Kick-off: tilting machine vise

Toolrooms and repair shops keep asking us for a vise that holds small work at compound angles for drilling, surface grinding and light milling, so that they need not build a fixture for every odd bracket or die part. We want a tilting machine vise with three angular settings: swivel about the upright, sideways roll, and lengthwise tilt. Plan on 1,500 a year. It sells in the middle of the market: buyers compare prices, but they won't forgive a vise that slips.

What it must do:
- Hold work up to 90 mm wide and 90 mm thick, gripped over at least 25 mm of height.
- Clamp with at least 7 kN from a 200 N pull by hand, and stay clamped when the hand lets go.
- Swivel through a full circle, roll 45° each way and tilt from level to upright. Bevels at 45° and holes in the ends of parts are everyday jobs. Each angle is read to 1° and locks anywhere in its range.
- Hold 1,500 N of drill thrust at the middle of the work, at any setting, without slipping.
- Let the moving jaw shake no more than 0.1 mm, sideways or upward.
- Have gripping faces of at least 50 HRC.
- Move the work as little as possible when an angle changes, since small drill presses have short table travel.

What it must fit:
- Machine tables with 14 mm T-slots. Two M12 bolts in one slot hold it, and it must line up with that slot.
- A footprint on the table of at most 280 × 220 mm.
- Jaw tops at most 185 mm above the table with all angles at zero.
- One person lifts it on and off: at most 25 kg.

It lives indoors among coolant, chips and grinding dust, and gets wiped down and oiled by hand. Processes and suppliers are open.

## Design

**Where the axes cross**

The load case that matters is the drill. Take a 90 mm block, flush with the jaw tops and drilled in its middle. If the tilt and roll axes cross just under the fixed jaw, that point lies 56 mm along and 42 mm up from the crossing, so 70 mm away. The moment about either axis can't exceed 1,500 N × 0.070 m = 105 N·m, so I ask that much of both locks at their worst setting.

The obvious layout is two hinged plates under an ordinary vise. At the 185 mm height limit, a 33 mm swivel base and 72 mm from bed underside to jaw top leave 80 mm, or 40 mm a plate. That fits. But the tilt hinge then lies 77 mm below the middle of the grip, and going upright carries the work 77 × √2 = 109 mm away. I use curved seats instead, with no shaft. A cradle rolls in a saddle on arcs of 58 mm radius, and the body's drum tilts in the cradle on arcs of 40 mm. Both arcs are centred 124 mm above the table, 6 mm below the slideway's top. The middle of the fixed grip face then moves only 41 mm from level to upright.

For the swivel, curved slots through the saddle's foot would need webs between them, and the bolts would have to be moved to cover a full circle. A circular T-slot in the base has no ends. Two M12 bolts run in it at 69 mm radius, and a 76 mm bore centres the saddle.

**Holding an arc still**

An arc must turn, yet not lift out. Between its journals each moving part has a raised band with 14° flanks, a curved dovetail. One flank bears on the casting and the other on a loose curved gib pushed by M6 dog-point screws. The wall behind the gib overhangs it with a 45° lip, so the iron takes the lift and the screws only push.

An M6 screw gives roughly T/(0.14 d), or 1.2 kN per N·m: 4.8 kN at 4 N·m. The roll gib has four screws, but at 45° one stands 4 mm past the cradle's edge, so I count three. With oily friction of 0.1 on two flanks, 2 × 14.4 kN × 0.1 × 0.067 m = 193 N·m. That holds.

The tilt gib has room for two screws: 2 × 9.6 kN × 0.1 × 0.048 m = 92 N·m. Alone it falls short of 105 N·m, and it has the overhanging body to carry as well, so tilt gets a prop. A brace runs from the back of the cradle to a clevis that slides in a T-slot under the body and locks with an M10 bolt. At 40 N·m the bolt pulls 40/(0.2 × 0.010) = 20 kN, and the clevis resists 2 kN. The brace is weakest near level, where its line passes only 31 mm from the tilt axis. Even there it adds about 62 N·m, making 154 N·m in all. At 28° the lever is 91 mm.

The brace is two 14 mm rods in a hexagon sleeve with opposite threads, so its length can be trimmed. At level the body rests on a milled face of the cradle. Upright, the clevis meets the end of its slot. Roll ends on a hardened 8 mm dowel in a groove.

**Ten kilonewtons from one hand**

The screw is Tr16 × 4, left-handed so that clockwise closes. Its lead angle is atan(4/(π × 14)) = 5.2°. The handle's grip is centred 144 mm out, so 200 N gives 28.8 N·m. With friction of 0.12, the thread takes 1.52 mm of effective lever and the 24 mm flange at the boss takes 1.2 mm: 28.8/0.00272 = 10.6 kN. If the flange runs dry at 0.25, the force falls to 28.8/0.00402 = 7.2 kN, so the boss gets an oil hole.

The nut is phosphor bronze. At full opening 22 mm of thread still engages, 5.5 turns of 88 mm² each, which puts 22 MPa on the bronze.

The moving jaw sits astride a 56 mm way with 0.04 mm of play. Two strips screwed under it hook below the way, also with 0.04 mm. Both jaws carry plates 100 × 30 × 9 mm in O1 tool steel, hardened to 55 HRC.

The handle is 180 mm long on a screw 145 mm above the table, so with the body level it can't make a full turn. A 140 mm handle would clear, but with the grip centred at 104 mm the force drops to 7.6 kN, too near the target once the oil thins. At 160 mm, centred at 124 mm, a dry flange would leave only 24.8/0.00402 = 6.2 kN. I take 180 mm and make the handle a loose wrench: swing it, draw it off the square, put it on again.

**Iron, bar and plate**

Base, cradle, body and moving jaw are grey iron and the saddle is ductile iron, all sand cast. At 1,500 sets a year that pays for patterns, and the shapes are too bulky to cut from solid. Casting asks for 1.5° of draft, stock on machined faces, and clearance where no cutter reaches: next to the drum the way and web are cast 2 mm clear. Journals and tracks are ground. The undercut flanks are ball-milled.

The gibs are cut from pre-hardened 42CrMo4 plate. Lead screw, rods and pins are turned from C45, and the strips under the jaw and the table tenons are sawn from C45 flat. Bracket and clevis are milled mild steel. The handle gets dropped, so it is ductile iron. T-bolts, dog-point screws, dowel, clips, rivets, nuts and washers are bought.

**Putting it together**

1. The swivel bolts enter the circular slot through a gate from the bore. Saddle, washers and nuts follow.
2. The cradle rolls in along its arc, then the roll gib, its screws and the stop dowel.
3. With the brace bracket on, the body drops in offset towards the empty gib lane, shifts under the fixed flank, and the tilt gib follows.
4. The screw, with its nut run on, goes back through the boss, and a collar is pinned behind.
5. The jaw is lowered over the screw's tip, slid onto the nut and locked to it. The strips and plates go on.
6. Clevis, brace, scales and handle finish it.

**Against the brief**

- Work size: met. Jaws 100 mm wide and opening 103 mm, for 90 mm each way; plates 30 mm high, for 25. They start 6 mm above the way, so thin work needs parallels.
- Clamping: met by calculation, at 10.6 kN oiled and 7.2 kN with a dry flange. The dry figure is only just enough and rests on a guessed friction, so it is to be tested. The thread alone holds above a friction of 0.09 and the flange adds to that; vibration is to be tested.
- Angles: the ranges are met. Full swivel, 45° of roll each way with nothing to spare, 0 to 90° of tilt. An error in the dowel or its groove would cut roll short, so the groove must be lengthened by their tolerance. Trimming the brace shifts the upright stop, so 90° is set by the scale. At two swivel settings one bolt head stands over the gate and loses 14 of its 22 mm of inner lip; how hard it may be pulled there is to be tested.
- Reading to 1°: met. All three scales have a tick for each degree and figures at every ten, without which the tens would have to be counted. The swivel ticks are 0.6 mm wide at 1.5 mm spacing, which is coarse, and the tilt ticks stand only 0.65 mm apart.
- Drill thrust: met by calculation, 154 N·m at the weakest setting against 105. There, near level, the thrust itself takes only 1,500 N × 0.056 m = 84 N·m. That leaves 70 for the body's weight, and even all 22 kg hung 290 mm out would ask only 63. The jaws hold the work with 2 × 10.6 kN × 0.1 = 2.1 kN. To be tested.
- Jaw shake: met only at the drawn play. The way leaves 0.04 mm both ways. With 0.05 mm, rocking on that play would let the plates' top edge move about 0.11 mm sideways, just too much; with 0.04 mm it moves 0.11 × 0.04/0.05 = 0.09 mm. The edge moves 1 + 2 × 36/56 = 2.29 times the play, so above 0.044 mm it misses. Each jaw must therefore be fitted to its way and its strips shimmed; the allowance for wear is to be worked out.
- Hardness: met, 55 HRC against 50.
- Work movement: met for roll, 21 mm at 45° with the body level, and for tilt, 41 mm at the fixed jaw from level to upright, against 109 mm with hinged plates. The centre of a 90 mm block moves 88 mm. It also lies 56 mm off the swivel's axis, so swivel misses: a quarter turn there carries it 79 mm. Question to the buyer: can small drill tables follow that, or is a heavier saddle with its seat 14 mm further forward, which leaves 42 × √2 = 59 mm, worth paying for? Beyond that the upright block, now 27 mm off on the other side, would swing wider than the level one.
- Table fit: met with the two tenons in the box. 14 mm ear slots, with a 14 mm keyway in line. The tenons are 14 mm wide, 20 mm long and 9 mm high. The user fixes each in the keyway with a countersunk M5 × 16 screw, and they stand 5 mm into the table's slot; without them, M12 bolts in 14 mm slots would leave 2 mm of play. The model shows the vise without them. The table bolts are not part of the set.
- Footprint: met, 250 × 194 mm of 280 × 220. Height: met, 166 mm of 185. Mass: met, about 22 kg of 25.
- Coolant and dust: to be tested. Nothing is sealed, so it depends on wiping and oiling.
- Price: not costed. Castings, machining and bought parts must be priced at 1,500 sets a year, and compared with mid-market vises, before release.

Some weak spots stay. The gib screws must not be forced: at 7 N·m I estimate 175 MPa at the root of the saddle's front wall, still to be tested. Grey iron would break at 200 to 250 MPa, so the saddle is cast in ductile iron, GJS-500-7, which yields at about 320 MPa and bends before it cracks, but costs more. The tilt gib can back off only a little over 0.1 mm before its heel meets the wall's root, so an occasional one will need dressing until the heel gets a chamfer, which isn't drawn yet. Nothing balances the body, so it must be held while unlocked. The clevis needs a spring pawl on a toothed strip under the body, which lets it sink only while a hand lifts the pawl; tooth pitch and strength are to be worked out. The pawl doesn't catch roll: with the body upright, slack roll screws let it fall sideways. Springs behind the roll gib must keep enough drag to hold it; their force is to be worked out and tested.

The model that follows has neither the pawl nor the gib springs yet, and I won't release the vise without them.

design.py (build123d, millimetres) builds the pieces and their assembly, and ends with product, the parts list, where each made piece names the folder of its shop programs. Its other words: bodies: what moves as one, the first standing still; joins: how the copies of a body hold; joints: a tree, each at 0 in the pose drawn; after: joints that move first; holds_by: the pair that keeps a setting, or hand, or load; stops: copies that meet at the end of a range; loops: pins that close a linkage; couples: gears, screws, belts and cables; order: each copy with the way it comes from, and how far; show: about six seconds of the product at work; stands: false if it is held, hung or bolted down; mounted: what a wall, door or bench holds; comes_out: pulls right out; yearly: how many are made in a year; spec: the ratings, loads, sizes and flows of such a product; turn: leaves its place by turning; lead: screwed in along its way. Part 1 of 2:

FILE: design.py
"""Three-way tilting machine vise: swivel, sideways roll and lengthwise tilt."""
from math import atan2, cos, degrees, hypot, radians, sin, sqrt, tan

from build123d import *


swivel, tilt, opening, swing = 5, 28, 28, -3  # the handle hangs where its weight balances the jaw's
axis_z = 124  # roll and tilt axes cross at this height

# General
play = 0.05  # between machined faces that slide
draft = 1.5
blend_r = 3
pitches = {5: 0.8, 6: 1, 10: 1.5, 12: 1.75, 14: 2}
clear_d = {5: 5.5, 6: 6.6, 10: 11, 12: 13.5}

# Base
base_l, base_r, ear_w, ear_r, flange_h, edge_r = 250, 97, 80, 5, 12, 2
ear_slot, ear_x = 14, 111  # for M12 table bolts
keyway_h, tenon_x, tenon_tap = 4, 87, (5, 8)  # keyway 14 H7 in line with the ears, tapped for the tenons in the box
base_h, rim_r, rim_h, foot_r = 33, 92.5, 18, 87
pilot_d, pilot_h, pilot_chamfer, cast_hole_d = 76, 8, 1, 70
bolt_r = 69
base_slot = (14, 10, 25, 11)  # neck width and depth, chamber width and height; a DIN 650 T-slot 14 with a shallower neck
gate_angle = 20  # away from where the bolts stand at 0, 30, 45 and 90 degrees
swivel_bolt = (12, 40, 22, 8)  # thread, length, width and height of the square head
rim_ticks = (3, 4.5, 6)  # lengths at 1, 5 and 10 degrees
rim_tick_d, rim_tick_depth = 1, 0.1  # milled, and so wider than rolled lines
rim_figure_z, rim_figure = 22.5, (4, 0.5, 0.3)  # height, stroke and depth of the figures

# Curved dovetails: journal radius, tip radius, half width at the root, floor radius, face of the gib's wall, radius at that wall's root, outer radius of the gib
flank = 14
root_r, run_out = 3, 25  # journals and tracks are ground; no lathe tool or wheel here reaches the undercut flanks, so a ball mill finishes them
land_w, land_h = 4.5, 0.15  # the wheel stops short of the root
roll_way = (58, 75, 50, 78, 60, 8, 73)  # a wide root backs the front wall against its four screws
tilt_way = (40, 52, 27.5, 55, 36.5, root_r, 54)
lip_reach, lip_root = 3.5, 7  # the gib's wall overhangs it at 45 degrees and takes the lift
gib_gap, gib_pocket_h, gib_pocket_sink = 1, 2, 0.5
dog_d, dog_l, dog_hole_d = 4, 3, 4.5  # points of the M6 set screws
gib_screw_l = 20
roll_gib_arc, roll_screw_r, roll_screws = 48, 67, (-31, -10, 10, 31)
tilt_gib_arc, tilt_screw_r, tilt_screws = 55, 50, (-30, 30)  # on the far side, with hexagon heads for an open spanner from above
roll_range, tilt_range = 45, 90

# Saddle
rise = axis_z - base_h
foot_h, wall_x, wall_y, wall_h, rail_x, rail_h = 12, 72, 55, 51, 44, 24
foot_index_angle, foot_index_r, foot_index_z = 280, 86.5, 6

# Cradle
cradle_x, cradle_top, cradle_y, wing_x, notch_w = 72, -20, 49, 40, 40
stop_pin_d, stop_pin_l, stop_pin_r, stop_groove_w = 8, 26, 66, 8.5  # roll stop at the rear
stop_hole_d, stop_groove_x = stop_pin_d - 0.01, wall_x - stop_pin_l - 0.5  # the pin is pressed in
face_tick_depth, face_ticks = 0.3, (3, 4.5, 6)  # roll scale on the front face
face_figure_r, face_figure = 49, (3, 0.4, 0.3)

# Body
body_top, seat_x, step_x, cheek_z, cheek_r = 39, 2, 4, -16, 8
way_w, way_top, way_under, way_end = 56, 6, -4, 254
way_play = 0.04  # of the moving jaw, sideways and upward; rocking more than doubles it at the plates' top edge
web_w, web_z, body_end = 36, -30, 290
way_from, web_from, relief = 24, 53, 2  # next to the drum, way and web are cast clear of what bears on them
ledge_w, ledge_z, boss_x, boss_r, boss_pad_d, boss_pad_h = 54, 8, 262, 8, 25, 1
oil_hole_d, oil_hole_x = 3, 268  # on the far side, to the screw's journal and flange
band_grooves = ((31, 50.5), (19, 45))  # width and radius of each step
band_groove_arc, band_runout_r = (110, 295), 31.5  # the groove runs out with its cutter
body_slot = (12, 7, 21, 9)  # a DIN 650 T-slot 12 with a shallower neck
clevis_bolt = (10, 30, 18, 7)

# Jaws
plate_w, plate_h, plate_t, plate_top, plate_screws, plate_cbore = 100, 30, 9, 42, 58, (11, 6.5)
plate_cbore_r = 0.5  # against quench cracks
plate_edge = 0.5
plate_z = plate_top - plate_h / 2
jaw_l, jaw_w, jaw_edge = 130, 96, 0.8
jaw_x = seat_x + 2 * plate_t + opening
jaw_hole_d = 17
jaw_gate_l, jaw_gate_z = 12, 13  # the nut's seat is open below, to let the jaw down over the screw's tip
keeper_l, keeper_w, keeper_t, keeper_x, keeper_y = 100, 25, 5, 55, 34.5  # strips under the way
keeper_pitch, keeper_screw_y, sunk_d = 38, 38, 11.2  # for ISO 10642 M5 screws

# Lead screw and nut: Tr16 x 4, left hand
screw_z, screw_d, lead, thread_angle, crest_gap, backlash = 21, 16, 4, 30, 0.25, 0.2
tip_x, thread_end, neck_d = 124, 250, 11
collar_d, flange_t, collar_t = 24, 5, 10  # the flange stands ahead of the boss, where no counterbore reaches
cross_pin_d, end_float = 4, 0.3  # ISO 8752 spring pin
square, square_x, screw_end = 12, 302, 320  # square drive in the hub
nut_d, nut_l, nut_seat = 24, 34, 30  # bronze nut; its end meets the flange at full opening
nut_sink = 2.5  # takes the feather edges off the thread
nut_locks, nut_lock_l = (7, 17), 20  # two ISO 4028 dog points key the nut
nut_x = jaw_x + jaw_l - nut_seat
nut_phase = (tip_x + lead / 2 - nut_x) % lead

# Handle: a loose wrench on the square; with the body level it is drawn off and put on again short of the table
hub_d, hub_l, hub_crown, hub_pilot_d, handle_l, grip_from = 28, 18, 0.8, 12.5, 180, 108
arm_d, grip_d, arm_lean = (19, 13), (16, 18), 2

# Brace
low_pivot, high_pivot = (96, -41), (218, -56)  # on the cradle, on the body
rod_d, rod_l, eye_w, eye_l, pin_d = 14, 74, 10, 16, 8
rod_thread_l = 32  # M14, right hand below and left hand above
sleeve_af, sleeve_l = 22, 40
jam_af, jam_h = 21, 7  # ISO 4035 nut that locks the sleeve
sleeve_relief = (14.5, 6)  # between the two threads
sleeve_bevel = [(sleeve_af / 2 - 0.5, 0), (sleeve_af / 2 + 2, 1.5)]  # radius and depth
fork_w, fork_gap, lug_r, pad_t = 28, 10.2, 10, 8
bracket_w, bracket_screws = 54, 42
clevis_bolt_x, clevis_end, clevis_pocket_w, clevis_crook_r = 23, 33, 24, 7
tongue_l, tongue_w, tongue_h = 4, body_slot[0] - 2 * play, body_slot[1] + 2 * play
shoe_w, shoe_t = 18, 5  # on the tongue, behind the slot's lips: the slackened clevis can't cock
pin_head_d, pin_head_t, pin_l = 13, 4, 32
clip_d, clip_t = 7, 0.9  # DIN 6799 clips on the far side

# Scale and index plates
tag_t, tag_hole_d, engrave_w, engrave_h = 0.8, 2.2, 0.15, 0.3
rivet_d, rivet_l, rivet_hole_l = 2, 5, 6  # ISO 8746, shanks
dial_r, dial_w, dial_rivets, dial_rivet_r, dial_ticks = 33, 9, (170, 225, 280), 33, (1.5, 2.2, 3)
dial_figure_r, dial_figure_h = 30, 2  # inside the rivets' heads
# Figures are cut in straight strokes, each half as long as the figure is high: their middles, and the strokes of 0 to 9
strokes = {"a": (0, 1), "b": (0.5, 0.5), "c": (0.5, -0.5), "d": (0, -1), "e": (-0.5, -0.5), "f": (-0.5, 0.5), "g": (0, 0)}
digits = ("abcdef", "bc", "abdeg", "abcdg", "bcfg", "acdfg", "acdefg", "abc", "abcdefg", "abcdfg")
index_l, index_w, index_rivets, index_drop = 13, 6, 8, 3.5

DOWN = (Align.CENTER, Align.CENTER, Align.MAX)
UP = (Align.CENTER, Align.CENTER, Align.MIN)


def polar(r, angle):
    return r * cos(radians(angle)), r * sin(radians(angle))


def turned(point, angle):
    return polar(hypot(*point), degrees(atan2(point[1], point[0])) + angle)


brace_l = hypot(*(a - b for a, b in zip(turned(high_pivot, tilt), low_pivot)))
brace_angle = degrees(atan2(*(a - b for a, b in zip(turned(high_pivot, tilt)[::-1], low_pivot[::-1]))))


def clevis_at(angle):
    """Where the upper pivot stands along the body at that tilt."""
    x, z = turned(low_pivot, -angle)
    return x + sqrt(brace_l**2 - (z - high_pivot[1]) ** 2)


slot_end = clevis_at(tilt_range)  # the clevis's tongue meets it when the body is upright; the sleeve trims this stop
stop_arc = roll_range - degrees((stop_groove_w - stop_pin_d) / 2 / stop_pin_r)


def tick_length(degree, lengths):
    return lengths[(degree % 5 == 0) + (degree % 10 == 0)]


def figures(marks, height, stroke, depth):
    """Cutters for a scale's numbers, each upright on its own frame."""
    unit, cutters = height / 2, []
    for frame, number in marks:
        text = str(number)
        with BuildPart() as cutter:
            with BuildSketch(Plane.XY.offset(depth)):
                for k, digit in enumerate(text):
                    middle = 1.7 * (k - (len(text) - 1) / 2)
                    for x, y in [strokes[s] for s in digits[int(digit)]]:
                        with Locations(((middle + x) * unit, y * unit)):
                            Rectangle(unit + stroke, stroke, 90 if x else 0)
            extrude(amount=-2 * depth)
        cutters += [frame * solid for solid in cutter.part.solids()]
    return cutters


def flank_at(way, r):
    """Half width of a dovetail at radius r."""
    return way[2] + (r - way[0]) * tan(radians(flank))


def male_section(way, half_l):
    """Half section of two journals with a dovetail between them; x along the axis, y the radius."""
    journal, tip, root = way[:3]
    land = [(root + land_w, journal), (root + land_w, journal + land_h), (flank_at(way, journal + land_h), journal + land_h)]
    side = [(half_l, 0), (half_l, journal), *land, (flank_at(way, tip), tip)]
    with BuildSketch() as section:
        Polygon(*side, *[(-x, r) for x, r in side[::-1]], align=None)
        fillet([v for v in section.vertices() if abs(v.X) < root + 1], root_r)
    return section.sketch


def hook(way):
    """The fixed flank of a dovetail seat: both ends of the lip's chamfer, the flank's foot, the relief's centre."""
    journal, tip, root = way[:3]
    lip = root_r + 1
    foot = Vector(flank_at(way, tip + 0.3) + play, tip + 0.3)
    return Vector(root + land_w + 0.5, journal + play), Vector(flank_at(way, journal + lip) + play, journal + lip), foot, foot + Vector(polar(root_r, 180 - flank))


def gib_lip(way):
    """Tip and root of the slope that overhangs the gib."""
    root = Vector(-way[4], way[0] + lip_root)
    return root + Vector(lip_reach, -lip_reach), root


def female_section(way, half_l):
    """Half section of a dovetail's seat: the fixed flank at +x, the gib's lane and lip at -x."""
    seat, floor, wall = way[0] + play, way[3], way[4]
    lip_start, lip_end, foot, centre = hook(way)
    tip, root = gib_lip(way)
    ramp = centre + Vector(polar(root_r, 90 + run_out))
    with BuildSketch() as section:
        with BuildLine():
            Polyline(ramp, (ramp.X - (ramp.Y - floor) / tan(radians(run_out)), floor), (-wall, floor), root, tip, (tip.X, seat),
                     (-half_l, seat), (-half_l, 0), (half_l, 0), (half_l, seat), lip_start, lip_end, foot)
            ThreePointArc(foot, centre + Vector(0, root_r), ramp)
        make_face()
        fillet(section.vertices().sort_by_distance(root)[0], root_r)
        fillet(section.vertices().sort_by_distance((-wall, floor))[0], way[5])
    return section.sketch


def tapped(d, depth):
    """Blind tapped hole down from z = 0, drilled three pitches deeper."""
    with BuildPart() as hole:
        Cylinder(d / 2, depth, align=DOWN)
        Cylinder((d - pitches[d]) / 2, depth + 3 * pitches[d], align=DOWN)
    return hole.part


def thread_grooves(r_open, r_floor, extra, phase, length):
    """One groove a turn of the left-hand trapezoidal thread."""
    pitch_r = screw_d / 2 - lead / 4
    half = [lead / 4 + extra / 2 + way * abs(r - pitch_r) * tan(radians(thread_angle / 2)) for r, way in ((r_open, 1), (r_floor, -1))]
    with BuildPart() as groove:
        with BuildSketch(Plane.XZ):
            Polygon((r_open, -half[0]), (r_floor, -half[1]), (r_floor, half[1]), (r_open, half[0]), align=None)
        sweep(path=Edge.make_helix(lead, lead, pitch_r, lefthand=True), is_frenet=True)
    return [Pos(0, 0, phase + k * lead) * groove.part for k in range(-2, int(length / lead) + 1)]


# Seats of the index plates, the scale and the oil hole: z is the outward normal
foot_index = Rot(0, 0, foot_index_angle) * Plane.YZ.location * Pos(0, foot_index_z, foot_index_r)
wall_index = Plane((-wall_x, 0, rise - roll_way[0] - index_drop), (0, -1, 0), (-1, 0, 0)).location
side_index = Plane.XZ.location * Pos(0, -tilt_way[0] - index_drop, cradle_y)
dial_seat = Plane.XZ.offset(cradle_y).location
oil_seat = Pos(oil_hole_x, web_w / 2, screw_z) * Rot(-90, 0, 0)
index_holes = [Pos(side * index_rivets / 2, 0) for side in (-1, 1)]
dial_holes = [Pos(*polar(dial_rivet_r, a)) for a in dial_rivets]

# Gibs lie about their own z axis, back face on z = 0, middle toward -y
roll_gib_seat = Plane((gib_gap - roll_way[4], 0, rise), (0, 1, 0), (1, 0, 0)).location
tilt_gib_seat = Plane.XZ.offset(gib_gap - tilt_way[4]).location
roll_pockets = [Pos(*polar(roll_screw_r, a - 90)) for a in roll_screws]
tilt_pockets = [Pos(*polar(tilt_screw_r, a - 90)) for a in tilt_screws]


def base_outline():
    with BuildSketch() as outline:
        touch = degrees(atan2(ear_w, base_l)) + degrees(atan2(sqrt(hypot(base_l, ear_w) ** 2 / 4 - base_r**2), base_r))
        with BuildLine():
            side = Polyline(polar(base_r, -touch), (base_l / 2, -ear_w / 2), (base_l / 2, ear_w / 2), polar(base_r, touch))
            mirror(side, Plane.YZ)
            mirror(ThreePointArc(polar(base_r, touch), (0, base_r), polar(base_r, 180 - touch)), Plane.XZ)
        make_face()
        fillet([v for v in outline.vertices() if abs(v.X) > base_l / 2 - 1], ear_r)
    return outline.sketch


def rim_tick(length):
    """Where a tick on the bevel starts, and its run up to the top face."""
    slope = (rim_r - foot_r) / (base_h - rim_h)
    return Vector(foot_r + length * slope + rim_tick_d / 2 - rim_tick_depth, 0, base_h - length), Vector(-slope, 0, 1) * (length + 1)


def rim_figures():
    """Numbers under the ticks on the bevel; zero stands where the saddle's index does."""
    slope = (rim_r - foot_r) / (base_h - rim_h)
    seat = Plane((foot_r + (base_h - rim_figure_z) * slope, 0, rim_figure_z), (0, 1, 0), (1, 0, slope)).location
    return figures([(Rot(0, 0, a) * seat, (a - foot_index_angle) % 360) for a in range(0, 360, 10)], *rim_figure)


def cast_hole():
    with BuildPart() as hole:
        with BuildSketch(Plane.XY.offset(-base_h / 4)):
            Circle(cast_hole_d / 2)
        extrude(amount=1.5 * base_h, taper=-draft)
    return hole.part


def make_base():
    neck_w, neck_h, room_w, room_h = base_slot
    ticks = {}
    for length in rim_ticks:
        start, run = rim_tick(length)
        ticks[length] = extrude(Pos(start) * Circle(rim_tick_d / 2), run.length, dir=run.normalized())
    with BuildPart() as base:
        extrude(base_outline(), flange_h, taper=draft)
        fillet(base.edges().group_by(Axis.Z)[-1], edge_r)
        with BuildSketch(Plane.XZ):
            Polygon((0, flange_h), (rim_r, flange_h), (rim_r, rim_h), (foot_r, base_h), (0, base_h), align=None)
        revolve(axis=Axis.Z)
        add(cast_hole(), mode=Mode.SUBTRACT)
        with Locations((0, 0, base_h)):
            CounterSinkHole(pilot_d / 2, pilot_d / 2 + pilot_chamfer, base_slot[1], 90)
        with BuildSketch():
            with PolarLocations(base_l / 2, 2):
                SlotCenterToCenter(base_l - 2 * ear_x, ear_slot)
        extrude(amount=flange_h, mode=Mode.SUBTRACT)
        Box(base_l, ear_slot, keyway_h, align=UP, mode=Mode.SUBTRACT)
        add([Pos(side * tenon_x, 0, keyway_h) * Rot(180, 0, 0) * tapped(*tenon_tap) for side in (-1, 1)], mode=Mode.SUBTRACT)
        # Cutter and bolts enter the circular T-slot through a gate from the bore
        for width, top, depth in ((neck_w, base_h, neck_h), (room_w, base_h - neck_h, room_h)):
            with BuildSketch(Plane.XY.offset(top)):
                Circle(bolt_r + width / 2)
                Circle(bolt_r - width / 2, mode=Mode.SUBTRACT)
                Rectangle(bolt_r, width, gate_angle, align=(Align.MIN, Align.CENTER))
            extrude(amount=-depth, mode=Mode.SUBTRACT)
        add(rim_figures(), mode=Mode.SUBTRACT)
        add([Rot(0, 0, a) * ticks[tick_length(a, rim_ticks)] for a in range(360)], mode=Mode.SUBTRACT)
    return base.part


def saddle_shoulders(half, lean):
    """What lies beside the walls, above the foot."""
    with BuildSketch() as shoulders:
        Polygon((half, foot_h), (base_r, foot_h), (base_r, rise), (half - (rise - foot_h) * tan(radians(lean)), rise), align=None)
        fillet(shoulders.vertices().sort_by_distance((half, foot_h))[0], blend_r)
        mirror(about=Plane.YZ)
    return shoulders.sketch


def saddle_window():
    with BuildSketch() as window:
        with Locations((0, rail_h)):
            Trapezoid(2 * rail_x, wall_h, 90 + draft, align=(Align.CENTER, Align.MIN))
        fillet(window.vertices().group_by(Axis.Y)[0], blend_r)
    return window.sketch


def saddle_casting(stock):
    """Foot and walls; with stock, the walls' outer faces are drafted too."""
    lean = tan(radians(draft))
    with BuildPart() as casting:
        with Locations((0, 0, -stock)):
            Cone(foot_r + stock * lean, foot_r - wall_h * lean, wall_h + stock, align=UP)
        extrude(Plane.XZ * saddle_shoulders(wall_x + stock, draft if stock else 0), base_r, both=True, mode=Mode.SUBTRACT)
        extrude(Plane.YZ * saddle_shoulders(wall_y, draft), base_r, both=True, mode=Mode.SUBTRACT)
        extrude(Plane.XZ * saddle_window(), base_r, both=True, mode=Mode.SUBTRACT)
    return casting.part


def make_saddle():
    with BuildPart() as saddle:
        add(saddle_casting(0))
        revolve(Pos(0, 0, rise) * female_section(roll_way, base_r), Axis((0, 0, rise), (1, 0, 0)), mode=Mode.SUBTRACT)
        Cylinder((pilot_d - play) / 2, pilot_h, align=DOWN)
        chamfer(saddle.edges().sort_by(Axis.Z)[0], 0.5)
        with GridLocations(0, 2 * bolt_r, 1, 2):
            Hole(clear_d[12] / 2)
        with Locations(*[roll_gib_seat * p for p in roll_pockets]):
            Cylinder(3, wall_x, align=DOWN, mode=Mode.SUBTRACT)
        with Locations(Plane.YZ.offset(wall_x).location * Pos(0, rise - stop_pin_r)):
            Hole(stop_hole_d / 2, stop_pin_l)
        with Locations(foot_index):
            Box(2 * index_l, 2 * foot_h, 2, align=UP, mode=Mode.SUBTRACT)
        with Locations(*[seat * p for seat in (foot_index, wall_index) for p in index_holes]):
            Hole(rivet_d / 2, rivet_hole_l)
    return saddle.part


def face_tick(length):
    """A 60 degree V-groove that runs in from the journal's edge."""
    half = face_tick_depth * tan(radians(30))
    with BuildPart() as tick:
        with BuildSketch(Plane.XZ.offset(roll_way[0] - length)):
            Polygon((-half, 0), (0, -face_tick_depth), (half, 0), align=None)
        extrude(amount=length + 1)
    return tick.part


def make_cradle():
    ticks = {length: face_tick(length) for length in face_ticks}
    front = Plane((-cradle_x, 0, 0), (0, -1, 0), (-1, 0, 0)).location
    with BuildPart() as cradle:
        revolve(male_section(roll_way, cradle_x), Axis.X)
        split(bisect_by=Plane.XY.offset(cradle_top), keep=Keep.BOTTOM)
        with BuildSketch(Plane.XY):
            with GridLocations(0, 2 * (cradle_y + wing_x), 1, 2):
                RectangleRounded(2 * wing_x, 2 * wing_x, blend_r)
        extrude(amount=-axis_z, mode=Mode.SUBTRACT)
        revolve(Rot(0, 0, -90) * female_section(tilt_way, cradle_y + 1), Axis.Y, mode=Mode.SUBTRACT)
        with Locations((cradle_x, 0, web_z)):  # the body rests here when level
            Box(2 * wing_x, notch_w, -web_z, align=UP, mode=Mode.SUBTRACT)
        with BuildSketch(Plane.YZ.offset(stop_groove_x)):
            with BuildLine():
                arc = CenterArc((0, 0), stop_pin_r, 270 - stop_arc, 2 * stop_arc)
            SlotArc(arc, stop_groove_w)
        extrude(amount=wing_x, mode=Mode.SUBTRACT)
        with Locations(*[tilt_gib_seat * p for p in tilt_pockets]):
            Cylinder(3, cradle_y, align=DOWN, mode=Mode.SUBTRACT)
        add([Plane.YZ.offset(cradle_x) * Pos(side * bracket_screws / 2, low_pivot[1]) * tapped(6, 14) for side in (-1, 1)], mode=Mode.SUBTRACT)
        with Locations(*[side_index * p for p in index_holes]):
            Hole(rivet_d / 2, rivet_hole_l)
        add([front * Rot(0, 0, a) * ticks[tick_length(a, face_ticks)] for a in range(-roll_range, roll_range + 1)], mode=Mode.SUBTRACT)
        add(figures([(front * Rot(0, 0, a) * Pos(0, -face_figure_r), abs(a)) for a in range(-roll_range, roll_range + 1) if a % 10 == 0], *face_figure), mode=Mode.SUBTRACT)
    return cradle.part


def gib_size(way):
    """Inner and outer radius of a gib, where its back lies, and the bevel that bears on the lip."""
    return way[0] + root_r + 1, way[6], way[4] - gib_gap, lip_root - gib_gap - root_r - 1


def gib(way, arc, pockets):
    inner, outer, back, bevel = gib_size(way)
    with BuildPart() as strip:
        with BuildSketch(Plane.XZ.rotated((0, 0, -90 - arc))):
            Polygon((inner, bevel), (inner + bevel, 0), (outer, 0), (outer, back - flank_at(way, outer)), (inner, back - flank_at(way, inner)), align=None)
        revolve(axis=Axis.Z, revolution_arc=2 * arc)
        with Locations(*[p * Rot(180, 0, 0) for p in pockets]):
            CounterSinkHole(dog_hole_d / 2, dog_hole_d / 2 + gib_pocket_sink, gib_pocket_h, 90)
    return strip.part


def make_roll_gib():
    return gib(roll_way, roll_gib_arc, roll_pockets)


def make_tilt_gib():
    return gib(tilt_way, tilt_gib_arc, tilt_pockets)

def mouth():
    """The cast opening in the drum, on both sides of the way."""
    with BuildPart() as gap:
        with BuildSketch(Plane.XZ) as side:
            with Locations((step_x + 1, cheek_z + 0.5)):
                Rectangle(axis_z, axis_z, align=(Align.MIN, Align.MIN))
            fillet(side.vertices().sort_by_distance((step_x, cheek_z))[0], cheek_r)
        extrude(amount=plate_w / 2 + 2, both=True, taper=-draft)
    return gap.part


def tail(stock):
    """The body behind its way: screw boss and ledge, drafted from the middle plane."""
    front, rear = boss_x + boss_pad_h, body_end - boss_pad_h
    with BuildPart() as boss:
        with BuildSketch(Plane.XZ):
            Polygon((front, web_z - stock - 1), (rear, web_z - stock - 1), (rear, body_top), (front, body_top), align=None)
        extrude(amount=web_w / 2, both=True, taper=draft)
        fillet(boss.edges().filter_by(Axis.X).group_by(Axis.Z)[-2], boss_r)
        fillet([e for e in boss.edges() if e.center().Z > web_z + 1 and abs(e.center().Y) > 1 and abs(e.center().X - (front + rear) / 2) > 1], edge_r)
        with Locations(Plane.YZ.offset(boss_x - stock).location * Pos(0, screw_z)):
            Cylinder(boss_pad_d / 2, body_end - boss_x + 2 * stock, align=UP)
        with BuildPart() as ledge:
            with BuildSketch(Plane.XZ):
                Polygon((way_end - 1, way_under), (rear - 1, way_under), (rear - 1, ledge_z), (way_end - 1, ledge_z), align=None)
            extrude(amount=ledge_w / 2, both=True, taper=draft)
            fillet([e for e in ledge.edges() if abs(e.center().Y) > ledge_w / 2 - 0.01 and e.center().X > way_end + 1], blend_r)
    return boss.part

def make_body():
    neck_w, neck_h, room_w, room_h = body_slot
    ledge = plate_top - plate_h
    with BuildPart() as body:
        revolve(Rot(0, 0, -90) * male_section(tilt_way, cradle_y), Axis.Y)
        add(mouth(), mode=Mode.SUBTRACT)
        for width, r in band_grooves:
            with BuildSketch(Plane.XZ):
                with BuildLine():
                    arc = CenterArc((0, 0), r + band_runout_r, band_groove_arc[0], band_groove_arc[1] - band_groove_arc[0])
                SlotArc(arc, 2 * band_runout_r)
            extrude(amount=width / 2, both=True, mode=Mode.SUBTRACT)
        for start, end, width, bottom in ((0, web_from, web_w, web_z + relief), (web_from, boss_x + boss_r, web_w, web_z),
                                          (0, way_from, way_w - 2 * relief, way_under + relief), (way_from, way_end, way_w - way_play, way_under + way_play)):
            with Locations((start, 0, way_top)):
                Box(end - start, width, way_top - bottom, align=(Align.MIN, Align.CENTER, Align.MAX))
        add(tail(0))
        with BuildSketch(Plane.XZ):  # milled from above and below
            Polygon((step_x, way_top), (way_end, way_top), (way_end, axis_z), (-axis_z, axis_z), (-axis_z, body_top), (seat_x, body_top), (seat_x, ledge), (step_x, ledge), align=None)
            with Locations((body_end, web_z)):
                Rectangle(way_w, way_w, align=(Align.MAX, Align.MAX))
        extrude(amount=plate_w, both=True, mode=Mode.SUBTRACT)
        with Locations(Plane.YZ.offset(body_end).location * Pos(0, screw_z)):
            Hole(screw_d / 2, body_end - boss_x)
        with Locations(oil_seat):
            Hole(oil_hole_d / 2, web_w / 2)
        for width, z, height in ((neck_w, web_z, neck_h), (room_w, web_z + neck_h, room_h)):
            with BuildSketch(Plane.XY.offset(z)):
                SlotCenterPoint((body_end, 0), (slot_end, 0), width)
            extrude(amount=height, mode=Mode.SUBTRACT)
        add([Plane.YZ.offset(seat_x) * Pos(side * plate_screws / 2, plate_z) * tapped(6, 12) for side in (-1, 1)], mode=Mode.SUBTRACT)
        with Locations(*[dial_seat * p for p in dial_holes]):
            Hole(rivet_d / 2, rivet_hole_l)
    return body.part


keeper_holes = [(keeper_x + k * keeper_pitch, side * keeper_screw_y) for side in (-1, 1) for k in (-1, 0, 1)]
lock_seats = [Pos(jaw_l - nut_seat + x, 0, screw_z) * Rot(-90, 0, 0) for x in nut_locks]


def make_jaw():
    with BuildPart() as jaw:
        with Locations((0, 0, way_under)):
            Box(jaw_l, jaw_w, body_top - way_under, align=(Align.MIN, Align.CENTER, Align.MIN))
        chamfer(jaw.edges().filter_by(Axis.X).group_by(Axis.Z)[-1], jaw_edge)
        with Locations((0, 0, way_top)):
            Box(2 * jaw_l, way_w, way_top - way_under, align=DOWN, mode=Mode.SUBTRACT)
        with Locations(Plane.YZ.offset(jaw_l).location * Pos(0, screw_z)):
            CounterBoreHole(jaw_hole_d / 2, nut_d / 2, nut_seat)
        with BuildSketch(Plane.XY.offset(way_top)):
            SlotCenterPoint((jaw_l, 0), (jaw_l - jaw_gate_l, 0), jaw_hole_d)
        extrude(amount=jaw_gate_z - way_top, mode=Mode.SUBTRACT)
        with Locations(*[p * Pos(0, 0, jaw_w / 2) for p in lock_seats]):  # set screws of the nut
            CounterBoreHole(3, clear_d[6] / 2, jaw_w / 2 - nut_d / 2 - nut_lock_l + 2, jaw_w / 2)
        add([Pos(0, side * plate_screws / 2, plate_z) * Rot(0, -90, 0) * tapped(6, 12) for side in (-1, 1)], mode=Mode.SUBTRACT)
        add([Pos(x, y, way_under) * Rot(180, 0, 0) * tapped(5, 13) for x, y in keeper_holes], mode=Mode.SUBTRACT)
    return jaw.part


def make_jaw_plate():
    with BuildPart() as plate:
        Box(plate_w, plate_h, plate_t, align=UP)
        chamfer(plate.edges().filter_by(Axis.X), plate_edge)
        with Locations((0, 0, plate_t)), GridLocations(plate_screws, 0, 2, 1):
            CounterBoreHole(clear_d[6] / 2, plate_cbore[0] / 2, plate_cbore[1])
        floors = plate.edges().filter_by(GeomType.CIRCLE).group_by(Axis.Z)[1]
        fillet(floors.group_by(SortBy.RADIUS)[-1], plate_cbore_r)
    return plate.part


def make_keeper():
    with BuildPart() as keeper:
        Box(keeper_l, keeper_w, keeper_t, align=DOWN)
        with Locations((0, keeper_screw_y - keeper_y)), GridLocations(keeper_pitch, 0, 3, 1):
            CounterSinkHole(clear_d[5] / 2, sunk_d / 2, counter_sink_angle=90)
    return keeper.part


collar_x = body_end + end_float
# Radius and distance from the tip
screw_profile = [(r, x - tip_x) for r, x in [
    (neck_d / 2, tip_x), (screw_d / 2, tip_x + 2.5), (screw_d / 2, thread_end - 2.5), (neck_d / 2, thread_end), (neck_d / 2, boss_x - flange_t),
    (collar_d / 2, boss_x - flange_t), (collar_d / 2, boss_x), ((screw_d - play) / 2, boss_x), ((screw_d - play) / 2, screw_end - 2.5), (neck_d / 2, screw_end)]]


def make_lead_screw():
    with BuildPart() as screw:
        with BuildSketch(Plane.XZ):
            Polygon((0, 0), *screw_profile, (0, screw_end - tip_x), align=None)
        revolve(axis=Axis.Z)
        with BuildSketch(Plane.XY.offset(square_x - tip_x)):
            Circle(screw_d)
            Rectangle(square - 2 * play, square - 2 * play, mode=Mode.SUBTRACT)
        extrude(amount=screw_end - square_x, mode=Mode.SUBTRACT)
        with Locations(Pos(0, 0, collar_x + collar_t / 2 - tip_x) * Rot(0, 90, 0)):
            Hole(cross_pin_d / 2)
        for groove in thread_grooves(screw_d / 2 + 0.5, (screw_d - lead) / 2 - crest_gap, 0, 0, thread_end - tip_x):
            add(groove, mode=Mode.SUBTRACT)
    return screw.part


def make_nut():
    with BuildPart() as nut:
        Cylinder((nut_d - play) / 2, nut_l, align=UP)
        chamfer(nut.edges().filter_by(GeomType.CIRCLE), 0.5)
        Hole((screw_d - lead) / 2)
        chamfer(nut.edges().filter_by(GeomType.CIRCLE).group_by(SortBy.RADIUS)[0], nut_sink)
        for groove in thread_grooves((screw_d - lead) / 2 - 0.5, screw_d / 2 + crest_gap, backlash, nut_phase, nut_l):
            add(groove, mode=Mode.SUBTRACT)
        with Locations(*[Pos(0, 0, z) * Rot(-90, 0, 0) for z in nut_locks]):
            Cylinder(dog_hole_d / 2, nut_d, align=UP, mode=Mode.SUBTRACT)
    return nut.part


def make_collar():
    with BuildPart() as collar:
        Cylinder(collar_d / 2, collar_t, align=UP)
        chamfer(collar.edges().filter_by(GeomType.CIRCLE), 0.5)
        Hole(screw_d / 2)
        with Locations(Pos(0, 0, collar_t / 2) * Rot(0, 90, 0)):
            Hole(cross_pin_d / 2)
    return collar.part


def handle_casting():
    lean = Plane.XY.rotated((0, -arm_lean, 0))
    with BuildPart() as casting:
        with BuildSketch(Plane.XZ) as hub:
            Polygon((0, -hub_l / 2 - hub_crown), (hub_d / 2, -hub_l / 2 + hub_crown), (hub_d / 2, hub_l / 2 - hub_crown), (0, hub_l / 2 + hub_crown), align=None)
            fillet(hub.vertices().group_by(Axis.X)[-1], edge_r)
        revolve(axis=Axis.Z)
        with BuildSketch(lean) as arm:
            Polygon((hub_d / 4, 0), (handle_l, 0), (handle_l, grip_d[1] / 2), (grip_from, grip_d[0] / 2), (grip_from - 2, arm_d[1] / 2), (hub_d / 2, arm_d[0] / 2 - 1), (hub_d / 4, arm_d[0] / 2 - 2), align=None)
            fillet(arm.vertices().sort_by_distance((handle_l, grip_d[1]))[0], blend_r)
        revolve(axis=Axis(lean.origin, lean.x_dir))
    return casting.part


def make_handle():
    with BuildPart() as handle:
        add(handle_casting())
        with BuildSketch():
            Rectangle(square, square)
            Circle(hub_pilot_d / 2)
        extrude(amount=hub_l, both=True, mode=Mode.SUBTRACT)
    return handle.part


bracket_reach, clevis_reach = low_pivot[0] - cradle_x, web_z - high_pivot[1]


def fork_room(reach):
    """The gap between two lugs and the hole for their pin, at that height."""
    with BuildPart() as room:
        with Locations((0, 0, reach)):
            Box(4 * lug_r, fork_gap, 2 * lug_r)
            Cylinder(pin_d / 2, fork_w, rotation=(90, 0, 0))
    return room.part


def make_bracket():
    with BuildPart() as bracket:
        with BuildSketch(Plane.XZ):
            Rectangle(2 * lug_r, bracket_reach, align=(Align.CENTER, Align.MIN))
            with Locations((0, bracket_reach)):
                Circle(lug_r)
        extrude(amount=fork_w / 2, both=True)
        Box(2 * lug_r, bracket_w, pad_t, align=UP)
        add(fork_room(bracket_reach), mode=Mode.SUBTRACT)
        with GridLocations(0, bracket_screws, 1, 2):
            Hole(clear_d[6] / 2)
    return bracket.part


def clevis_side():
    with BuildSketch() as side:
        crook = (lug_r, clevis_reach - lug_r)
        Polygon((-lug_r, 0), (clevis_end, 0), (clevis_end, pad_t), crook, (lug_r, clevis_reach), (-lug_r, clevis_reach), align=None)
        fillet(side.vertices().sort_by_distance(crook)[0], clevis_crook_r)
        with Locations((0, clevis_reach)):
            Circle(lug_r)
    return side.sketch


def make_clevis():
    with BuildPart() as clevis:
        extrude(Plane.XZ * clevis_side(), fork_w / 2, both=True)
        add(fork_room(clevis_reach), mode=Mode.SUBTRACT)
        with BuildSketch(Plane.XY.offset(pad_t)):
            SlotCenterPoint((clevis_end, 0), (clevis_bolt_x, 0), clevis_pocket_w)
        extrude(amount=clevis_reach, mode=Mode.SUBTRACT)
        for width, top, height in ((tongue_w, 0, tongue_h), (shoe_w, -tongue_h, shoe_t)):
            with BuildSketch(Plane.XY.offset(top)):
                SlotCenterPoint((tongue_l / 2, 0), (0, 0), width)
            extrude(amount=-height)
        with Locations((clevis_bolt_x, 0)):
            Hole(clear_d[10] / 2)
    return clevis.part


def make_rod():
    with BuildPart() as rod:
        with BuildSketch(Plane.XZ):
            with BuildLine():
                Polyline((rod_d / 2, 0), (rod_d / 2, rod_l - 1.5), (rod_d / 2 - 1.5, rod_l), (0, rod_l), (0, -rod_d / 2))
                RadiusArc((rod_d / 2, 0), (0, -rod_d / 2), rod_d / 2)
            make_face()
        revolve(axis=Axis.Z)
        with GridLocations(0, eye_w + rod_d, 1, 2):
            Box(rod_d, rod_d, 2 * eye_l, mode=Mode.SUBTRACT)
        with Locations(Rot(90, 0, 0)):
            Hole(pin_d / 2)
    return rod.part


def make_sleeve():
    with BuildPart() as sleeve:
        with BuildSketch(Plane.XZ):
            end = [(r, sleeve_l / 2 - depth) for r, depth in [(rod_d / 2, 0), *sleeve_bevel]]
            Polygon(*[(r, -z) for r, z in end], *end[::-1], align=None)
        revolve(axis=Axis.Z)
        with BuildSketch():
            RegularPolygon(sleeve_af / 2, 6, major_radius=False)
        extrude(amount=sleeve_l, both=True, mode=Mode.INTERSECT)
        Cylinder(sleeve_relief[0] / 2, sleeve_relief[1], mode=Mode.SUBTRACT)
    return sleeve.part


clip_z = fork_w + 4 * play


def make_pivot_pin():
    with BuildPart() as pin:
        Cylinder((pin_d - play) / 2, pin_l, align=UP)
        Cylinder(pin_head_d / 2, pin_head_t, align=DOWN)
        ends = pin.edges().group_by(Axis.Z)
        chamfer(ends[0] + ends[-1], 0.5)
        with BuildSketch(Plane.XY.offset(clip_z)):  # groove for a DIN 6799 clip
            Circle(pin_d)
            Circle(clip_d / 2, mode=Mode.SUBTRACT)
        extrude(amount=clip_t + play, mode=Mode.SUBTRACT)
    return pin.part


dial_marks = [(a, dial_r + dial_w / 2 - tick_length(a, dial_ticks)) for a in range(270 - tilt_range, 271)]


def make_dial():
    with BuildPart() as dial:
        with BuildSketch():
            with BuildLine():
                arc = CenterArc((0, 0), dial_r, dial_rivets[0], dial_rivets[-1] - dial_rivets[0])
            SlotArc(arc, dial_w)
            with Locations(*dial_holes):
                Circle(tag_hole_d / 2, mode=Mode.SUBTRACT)
        extrude(amount=tag_t)
        with BuildSketch(Plane.XY.offset(tag_t)):
            with Locations(*[Rot(0, 0, a) * Pos(r, 0) for a, r in dial_marks]):
                Rectangle(dial_w, engrave_w, align=(Align.MIN, Align.CENTER))
        extrude(amount=-engrave_h, mode=Mode.SUBTRACT)
        add(figures([(Rot(0, 0, a - 270) * Pos(0, -dial_figure_r, tag_t), 270 - a) for a, _ in dial_marks if a % 10 == 0], dial_figure_h, engrave_w, engrave_h), mode=Mode.SUBTRACT)
    return dial.part


def make_index():
    with BuildPart() as index:
        with BuildSketch():
            SlotOverall(index_l, index_w)
            with Locations(*index_holes):
                Circle(tag_hole_d / 2, mode=Mode.SUBTRACT)
        extrude(amount=tag_t)
        with Locations((0, 0, tag_t)):
            Box(engrave_w, index_w, engrave_h, align=DOWN, mode=Mode.SUBTRACT)
    return index.part


# Standard parts
def socket(af, depth):
    with BuildPart() as key:
        with BuildSketch():
            RegularPolygon(af / 2, 6, major_radius=False)
        extrude(amount=-depth)
    return key.part


def cap_screw(length):
    with BuildPart() as screw:
        Cylinder(5, 6, align=UP)
        Cylinder(3, length, align=DOWN)
        add(Pos(0, 0, 6) * socket(5, 3.3), mode=Mode.SUBTRACT)
    return screw.part


def sunk_screw(length):
    with BuildPart() as screw:
        Cone(2.5, sunk_d / 2, 3.1, align=DOWN)
        Cylinder(2.5, length, align=DOWN)
        add(socket(3, 2.2), mode=Mode.SUBTRACT)
    return screw.part


def t_bolt(d, length, head, head_h):
    with BuildPart() as bolt:
        Box(head, head, head_h, align=UP)
        Cylinder(d / 2, length, align=DOWN)
        chamfer(bolt.edges().sort_by(Axis.Z)[0], 1)
    return bolt.part


def hex_nut(d, af, height):
    with BuildPart() as nut:
        Cylinder(af * 0.58, height, align=UP)
        chamfer(nut.edges().filter_by(GeomType.CIRCLE), af * 0.07)
        add(Pos(0, 0, height) * socket(af, height), mode=Mode.INTERSECT)
        Hole(d / 2)
    return nut.part


def washer(bore, outside, thick):
    with BuildPart() as ring:
        Cylinder(outside / 2, thick, align=UP)
        Hole(bore / 2)
    return ring.part


def dog_screw(length, hex_head=False):
    with BuildPart() as screw:
        Cylinder(3, length - dog_l, align=DOWN)
        Cylinder(dog_d / 2, length, align=DOWN)
        if hex_head:
            add(Pos(0, 0, 5) * socket(8, 5))
        else:
            add(socket(3, 3.5), mode=Mode.SUBTRACT)
    return screw.part


def dowel(d, length):
    with BuildPart() as pin:
        Cylinder((d + 0.01) / 2, length, align=DOWN)  # m6
        chamfer(pin.edges().filter_by(GeomType.CIRCLE), 0.5)
        Hole(2.5, 8)
    return pin.part


def drive_rivet():
    with BuildPart() as rivet:
        Cylinder(1.75, 1.3, align=UP)
        fillet(rivet.edges().sort_by(Axis.Z)[-1], 1.2)
        Cylinder(rivet_d / 2, rivet_l, align=DOWN)
    return rivet.part


def e_clip():
    with BuildPart() as clip:
        add(washer(clip_d, 14, clip_t))
        Box(clip_d, 5.8, clip_t, align=(Align.MIN, Align.CENTER, Align.MIN), mode=Mode.SUBTRACT)
    return clip.part


# Frames of the moving parts
flip, along_x = Rot(180, 0, 0), Rot(0, 90, 0)
on_saddle = Pos(0, 0, base_h)
on_cradle = Pos(0, 0, axis_z)
on_body = on_cradle * Rot(0, -tilt, 0)
on_jaw = on_body * Pos(jaw_x, 0, 0)
on_brace = on_cradle * Pos(low_pivot[0], 0, low_pivot[1]) * Rot(0, 90 - brace_angle, 0)
on_clevis = on_body * Pos(high_pivot[0], 0, web_z) * flip


def on_screw(x, angle=swing):
    return on_body * Pos(x, 0, screw_z) * along_x * Rot(0, 0, angle)


if __name__ == "__main__":
    plate, keeper, index, rod, pin = make_jaw_plate(), make_keeper(), make_index(), make_rod(), make_pivot_pin()
    rivet, clip, plate_screw, keeper_screw = drive_rivet(), e_clip(), cap_screw(12), sunk_screw(16)
    bolts = [Pos(0, side * bolt_r, base_h) for side in (-1, 1)]
    roll_tips = [on_saddle * roll_gib_seat * p * Pos(0, 0, gib_pocket_h) * flip for p in roll_pockets]
    tilt_tips = [on_cradle * tilt_gib_seat * p * Pos(0, 0, gib_pocket_h) * flip for p in tilt_pockets]
    roll_nut_z, tilt_nut_z = (face - way[4] + gib_gap + gib_pocket_h for face, way in ((wall_x, roll_way), (cradle_y, tilt_way)))
    plates = [on_body * Pos(seat_x, 0, plate_z) * Plane.YZ.location, on_jaw * Pos(0, 0, plate_z) * Rot(0, 0, 180) * Plane.YZ.location]
    indexes = [on_saddle * foot_index, on_saddle * wall_index, on_cradle * side_index]
    rivets = [seat * p for seat in indexes for p in index_holes] + [on_body * dial_seat * p for p in dial_holes]
    on_bracket = on_cradle * Pos(cradle_x, 0, low_pivot[1]) * along_x
    pins = [frame * Pos(x, -fork_w / 2, z) * Rot(-90, 0, 0) for frame, (x, z) in ((on_cradle, low_pivot), (on_body, high_pivot))]
    on_hub = on_screw(square_x + hub_l / 2 + hub_crown * (1 - 2 * hub_pilot_d / hub_d))
    assembly = Compound(children=[
        Rot(0, 0, -swivel) * make_base(),  # Base-1
        on_saddle * make_saddle(),  # Saddle-1
        *[p * Pos(0, 0, -base_slot[1]) * flip * t_bolt(*swivel_bolt) for p in bolts],  # Swivel bolt
        *[p * Pos(0, 0, foot_h) * washer(13, 24, 2.5) for p in bolts],  # Swivel washer
        *[p * Pos(0, 0, foot_h + 2.5) * hex_nut(12, 18, 10.8) for p in bolts],  # Swivel nut
        on_saddle * roll_gib_seat * make_roll_gib(),  # Roll gib-1
        *[p * Pos(0, 0, gib_screw_l) * dog_screw(gib_screw_l) for p in roll_tips],  # Roll gib screw
        *[p * Pos(0, 0, roll_nut_z) * Rot(0, 0, 30) * hex_nut(6, 10, 5.2) for p in roll_tips],  # Locknut
        Pos(wall_x, 0, axis_z - stop_pin_r) * along_x * dowel(stop_pin_d, stop_pin_l),  # Stop pin-1
        on_cradle * make_cradle(),  # Cradle-1
        on_cradle * tilt_gib_seat * make_tilt_gib(),  # Tilt gib-1
        *[p * Pos(0, 0, gib_screw_l) * dog_screw(gib_screw_l, hex_head=True) for p in tilt_tips],  # Tilt gib screw
        *[p * Pos(0, 0, tilt_nut_z) * hex_nut(6, 10, 3) for p in tilt_tips],  # Thin locknut
        on_body * make_body(),  # Body-1
        on_jaw * make_jaw(),  # Moving jaw-1
        *[p * plate for p in plates],  # Jaw plate
        *[p * Pos(side * plate_screws / 2, 0, plate_t - plate_cbore[1]) * plate_screw for p in plates for side in (-1, 1)],  # Plate screw
        *[on_jaw * Pos(keeper_x, 0, way_under - keeper_t) * Rot(0, 0, a) * Pos(0, -keeper_y) * flip * keeper for a in (0, 180)],  # Keeper
        *[on_jaw * Pos(x, y, way_under - keeper_t) * flip * keeper_screw for x, y in keeper_holes],  # Keeper screw
        on_screw(nut_x, 0) * make_nut(),  # Screw nut-1
        *[on_jaw * p * Pos(0, 0, (nut_d - play) / 2 - dog_l + nut_lock_l) * dog_screw(nut_lock_l) for p in lock_seats],  # Nut set screw
        on_screw(tip_x) * make_lead_screw(),  # Lead screw-1
        on_screw(collar_x) * make_collar(),  # Collar-1
        on_screw(collar_x + collar_t / 2) * along_x * Pos(0, 0, -collar_d / 2) * washer(0.6 * cross_pin_d, cross_pin_d, collar_d),  # Collar pin-1
        on_hub * make_handle(),  # Handle-1
        on_bracket * make_bracket(),  # Brace bracket-1
        *[on_bracket * Pos(0, side * bracket_screws / 2, pad_t) * cap_screw(20) for side in (-1, 1)],  # Bracket screw
        on_brace * rod,  # Lower rod-1
        on_brace * Pos(0, 0, (brace_l - sleeve_l) / 2 - jam_h) * hex_nut(rod_d, jam_af, jam_h),  # Jam nut-1
        on_brace * Pos(0, 0, brace_l / 2) * make_sleeve(),  # Brace sleeve-1
        on_brace * Pos(0, 0, brace_l) * flip * rod,  # Upper rod-1
        on_clevis * make_clevis(),  # Brace clevis-1
        on_clevis * Pos(clevis_bolt_x, 0, -body_slot[1]) * flip * t_bolt(*clevis_bolt),  # Clevis bolt-1
        on_clevis * Pos(clevis_bolt_x, 0, pad_t) * washer(10.5, 20, 2),  # Clevis washer-1
        on_clevis * Pos(clevis_bolt_x, 0, pad_t + 2) * hex_nut(10, 16, 8.4),  # Clevis nut-1
        *[p * pin for p in pins],  # Pivot pin

        *[p * Pos(0, 0, clip_z) * clip for p in pins],  # Pin clip
        on_body * dial_seat * make_dial(),  # Tilt scale-1
        *[p * index for p in indexes],  # Index plate
        *[p * Pos(0, 0, tag_t) * rivet for p in rivets],  # Drive rivet
    ])


def copies(name, *numbers):
    return [f"{name}-{n}" for n in numbers]


def at(frame, x=0, y=0, z=0):
    return list((frame * Pos(x, y, z)).position)


def way(frame, x=0, y=0, z=0):
    return list((frame * Pos(x, y, z)).position - frame.position)


def made(folder, material, finish, **more):
    return {"folder": folder, "material": material, "finish": finish, **more}


def thread(male, d, start, end, frame=Location()):
    return {"male": male, "d": d, "pitch": pitches[d], "from": at(frame, z=start), "to": at(frame, z=end)}


def bought_t_bolt(d, length, head, head_h):
    return {"bought": f"ISO 299 T-slot bolt M{d}x{length} 8.8, square head {head}x{head_h}", "material": "steel", "finish": black,
            "grams": round((head**2 * head_h + 0.7 * d**2 * length) * 0.00785), "threads": [thread(True, d, -0.4 * length, -length)]}


def bought_dog_screw(kind, length):
    return {"bought": f"{kind} dog-point set screw M6x{length}", "material": "steel", "finish": black, "grams": 4, "threads": [thread(True, 6, 0, dog_l - length)]}


blue, black = "#1f56a8 paint", "blackened steel"
ahead, back, above, below = way(on_body, x=-1), way(on_body, x=1), way(on_body, z=1), way(on_body, z=-1)
pivot, per_mm = [0, 0, axis_z], 360 / lead
travel = [-opening, boss_x - flange_t - nut_x - nut_l]
trim = [(rod_l - brace_l / 2 + out) / pitches[rod_d] * 360 for out in (0, sleeve_l / 2 - rod_d)]
slacken = (rod_l - rod_thread_l + jam_h - (brace_l - sleeve_l) / 2) / pitches[rod_d] * 360

product = {
    "name": "Three-way tilting machine vise, 100 mm",
    "yearly": 1500,

    "pieces": {
        "Base": made("base", "cast iron", "#1c34b4 paint"),
        "Saddle": made("saddle", "ductile iron", blue, threads=[thread(False, 6, -gib_gap, roll_way[4] - gib_gap - wall_x, roll_gib_seat * p) for p in roll_pockets]),
        "Cradle": made("cradle", "cast iron", "steel", threads=[thread(False, 6, -gib_gap, tilt_way[4] - gib_gap - cradle_y, tilt_gib_seat * p) for p in tilt_pockets]),
        "Body": made("body", "cast iron", blue),
        "Moving jaw": made("jaw", "cast iron", "steel"),
        "Jaw plate": made("jaw_plate", "tool steel O1", "steel"),
        "Keeper": made("keeper", "steel C45", black),
        "Roll gib": made("roll_gib", "alloy steel 42CrMo4", "steel"),
        "Tilt gib": made("tilt_gib", "alloy steel 42CrMo4", "steel"),
        "Lead screw": made("lead_screw", "steel C45", "steel"),
        "Screw nut": made("nut", "phosphor bronze", "bronze"),
        "Collar": made("collar", "free-cutting steel 11SMnPb30", black),
        "Handle": made("handle", "ductile iron", "black paint"),
        "Brace bracket": made("bracket", "mild steel S235", blue),
        "Brace clevis": made("clevis", "mild steel S235", blue),
        "Lower rod": made("lower_rod", "steel C45", black, threads=[thread(True, rod_d, rod_l, rod_l - rod_thread_l)]),
        "Upper rod": made("upper_rod", "steel C45", black, threads=[thread(True, rod_d, rod_l, rod_l - rod_thread_l)]),
        "Brace sleeve": made("sleeve", "free-cutting steel 11SMnPb30", black, threads=[thread(False, rod_d, side * sleeve_l / 2, side * sleeve_relief[1] / 2) for side in (-1, 1)]),
        "Pivot pin": made("pivot_pin", "steel C45", black),
        # Bought as anodised sheet: the laser cuts the ticks and figures through the black to bright metal
        "Tilt scale": made("dial", "aluminium 5052-H32", "black anodised"),
        "Index plate": made("index", "brass C260", "brass"),
        "Swivel bolt": bought_t_bolt(*swivel_bolt),
        "Clevis bolt": bought_t_bolt(*clevis_bolt),
        "Nut set screw": bought_dog_screw("ISO 4028", nut_lock_l),
        "Roll gib screw": bought_dog_screw("ISO 4028", gib_screw_l),
        "Tilt gib screw": bought_dog_screw("DIN 561 hexagon-head", gib_screw_l),
        "Stop pin": {"bought": f"ISO 8735 hardened pull-out dowel pin {stop_pin_d}x{stop_pin_l}", "material": "steel", "finish": "steel", "grams": 9},
        "Collar pin": {"bought": "ISO 8752 spring pin 4x24", "material": "spring steel", "finish": black, "grams": 1.5},
        "Drive rivet": {"bought": "ISO 8746 grooved drive rivet 2x5", "material": "steel", "finish": "zinc steel", "grams": 0.2},
        **{name: {"bought": size, "finish": black} for name, size in {
            "Swivel washer": "ISO7089 M12", "Swivel nut": "ISO4032 M12", "Clevis washer": "ISO7089 M10", "Clevis nut": "ISO4032 M10",
            "Locknut": "ISO4032 M6", "Thin locknut": "ISO4035 M6", "Plate screw": "ISO4762 M6x12", "Bracket screw": "ISO4762 M6x20",
            "Keeper screw": "ISO10642 M5x16", "Jam nut": f"ISO4035 M{rod_d}", "Pin clip": "DIN6799 7"}.items()},
    },
    "bodies": {
        "base": ["Base-1"],
        "saddle": ["Saddle-1", "Roll gib-1", "Stop pin-1", *copies("Swivel bolt", 1, 2), *copies("Swivel washer", 1, 2), *copies("Swivel nut", 1, 2),
                   *copies("Roll gib screw", 1, 2, 3, 4), *copies("Locknut", 1, 2, 3, 4), *copies("Index plate", 1, 2), *copies("Drive rivet", 1, 2, 3, 4)],
        "cradle": ["Cradle-1", "Tilt gib-1", "Brace bracket-1", "Pivot pin-1", "Pin clip-1", "Index plate-3", *copies("Tilt gib screw", 1, 2),
                   *copies("Thin locknut", 1, 2), *copies("Bracket screw", 1, 2), *copies("Drive rivet", 5, 6)],
        "body": ["Body-1", "Jaw plate-1", "Tilt scale-1", *copies("Plate screw", 1, 2), *copies("Drive rivet", 7, 8, 9)],
        "jaw": ["Moving jaw-1", "Jaw plate-2", "Screw nut-1", *copies("Nut set screw", 1, 2), *copies("Plate screw", 3, 4), *copies("Keeper", 1, 2), *copies("Keeper screw", *range(1, 7))],
        "screw": ["Lead screw-1", "Collar-1", "Collar pin-1"],
        "wrench": ["Handle-1"],
        "clevis": ["Brace clevis-1", "Clevis bolt-1", "Clevis washer-1", "Clevis nut-1", "Pivot pin-2", "Pin clip-2"],
        "lower rod": ["Lower rod-1"],
        "jam nut": ["Jam nut-1"],
        "sleeve": ["Brace sleeve-1"],
        "upper rod": ["Upper rod-1"],
    },
    "joins": [["Collar pin-1", "Lead screw-1", "press"], ["Collar pin-1", "Collar-1", "press"], ["Stop pin-1", "Saddle-1", "press"],
              *[[f"Drive rivet-{n}", host, "press"] for n, host in enumerate(4 * ["Saddle-1"] + 2 * ["Cradle-1"] + 3 * ["Body-1"], 1)]],
    "joints": [
        {"name": "swivel", "type": "hinge", "on": "base", "moves": "saddle", "at": [0, 0, base_h], "axis": [0, 0, 1], "holds_by": ["Saddle-1", "Base-1"]},
        {"name": "roll", "type": "hinge", "on": "saddle", "moves": "cradle", "at": pivot, "axis": [1, 0, 0], "range": [-roll_range, roll_range], "holds_by": ["Roll gib-1", "Cradle-1"]},
        {"name": "tilt", "type": "hinge", "on": "cradle", "moves": "body", "at": pivot, "axis": [0, -1, 0], "range": [-tilt, tilt_range - tilt], "holds_by": ["Tilt gib-1", "Body-1"]},
        # With the jaws free the handle swings down by its weight; on the work the thread, at a lead angle of 5 degrees, locks itself
        {"name": "handle", "type": "hinge", "on": "body", "moves": "screw", "at": at(on_screw(boss_x)), "axis": back, "range": [t * per_mm for t in travel], "holds_by": "hand"},
        # The square never points downhill, so the handle stays against its shoulder
        {"name": "slip", "type": "slide", "on": "screw", "moves": "wrench", "at": at(on_screw(square_x)), "axis": back, "range": [0, hub_l + 2], "comes_out": True},
        {"name": "jaw", "type": "slide", "on": "body", "moves": "jaw", "at": at(on_jaw), "axis": back, "range": travel},
        {"name": "clevis", "type": "slide", "on": "body", "moves": "clevis", "at": at(on_clevis), "axis": back,
         "range": [clevis_at(a) - high_pivot[0] for a in (tilt_range, 0)], "holds_by": ["Brace clevis-1", "Body-1"]},
        {"name": "brace", "type": "hinge", "on": "cradle", "moves": "lower rod", "at": at(on_brace), "axis": [0, -1, 0]},
        {"name": "jam", "type": "screw", "on": "lower rod", "moves": "jam nut", "at": at(on_brace), "axis": way(on_brace, z=1), "pitch": pitches[rod_d], "range": [slacken, 0]},
        # From where the rods' ends meet to one diameter of thread engaged; further out the sleeve would unscrew
        {"name": "trim", "type": "screw", "on": "lower rod", "moves": "sleeve", "at": at(on_brace), "axis": way(on_brace, z=1), "pitch": pitches[rod_d], "range": trim,
         "after": {"jam": slacken}, "holds_by": ["Jam nut-1", "Brace sleeve-1"]},
        {"name": "upper thread", "type": "screw", "on": "sleeve", "moves": "upper rod", "at": at(on_brace), "axis": way(on_brace, z=1), "pitch": -pitches[rod_d], "range": [-t for t in trim[::-1]]},
    ],
    "loops": [{"between": ["upper rod", "clevis"], "at": at(on_brace, z=brace_l), "axis": [0, 1, 0]}],
    "couples": [{"follows": "jaw", "drive": "handle", "ratio": 1 / per_mm, "left": True, "between": ["Screw nut-1", "Lead screw-1"]}],
    "stops": [
        {"joint": "roll", "at": -roll_range, "between": ["Cradle-1", "Stop pin-1"]},
        {"joint": "roll", "at": roll_range, "between": ["Cradle-1", "Stop pin-1"]},
        {"joint": "tilt", "at": -tilt, "between": ["Body-1", "Cradle-1"]},
        {"joint": "tilt", "at": tilt_range - tilt, "between": ["Brace clevis-1", "Body-1"]},  # through the brace
        {"joint": "handle", "at": travel[0] * per_mm, "between": ["Jaw plate-2", "Jaw plate-1"]},
        {"joint": "handle", "at": travel[1] * per_mm, "between": ["Screw nut-1", "Lead screw-1"]},
        {"joint": "slip", "at": 0, "between": ["Handle-1", "Lead screw-1"]},
    ],
    "order": [
        {"put": ["Base-1"]},
        *[{"put": [f"Swivel bolt-{n}"], "turn": {"at": [0, 0, 0], "axis": [0, 0, 1], "angle": a + gate_angle - swivel}, "path": [way(Rot(0, 0, gate_angle - swivel), x=-bolt_r), [0, 0, 40]]} for n, a in ((1, 90), (2, -90))],
        {"put": ["Saddle-1"], "from": [0, 0, 1], "travel": 50},
        {"put": copies("Swivel washer", 1, 2), "from": [0, 0, 1], "travel": 60},
        {"put": copies("Swivel nut", 1, 2), "from": [0, 0, 1], "travel": 60},
        {"put": ["Cradle-1"], "turn": {"at": pivot, "axis": [1, 0, 0], "angle": 130}, "path": [[0, 0, 60]]},
        {"put": ["Roll gib-1"], "turn": {"at": pivot, "axis": [1, 0, 0], "angle": 180}, "path": [[0, 0, 40]]},
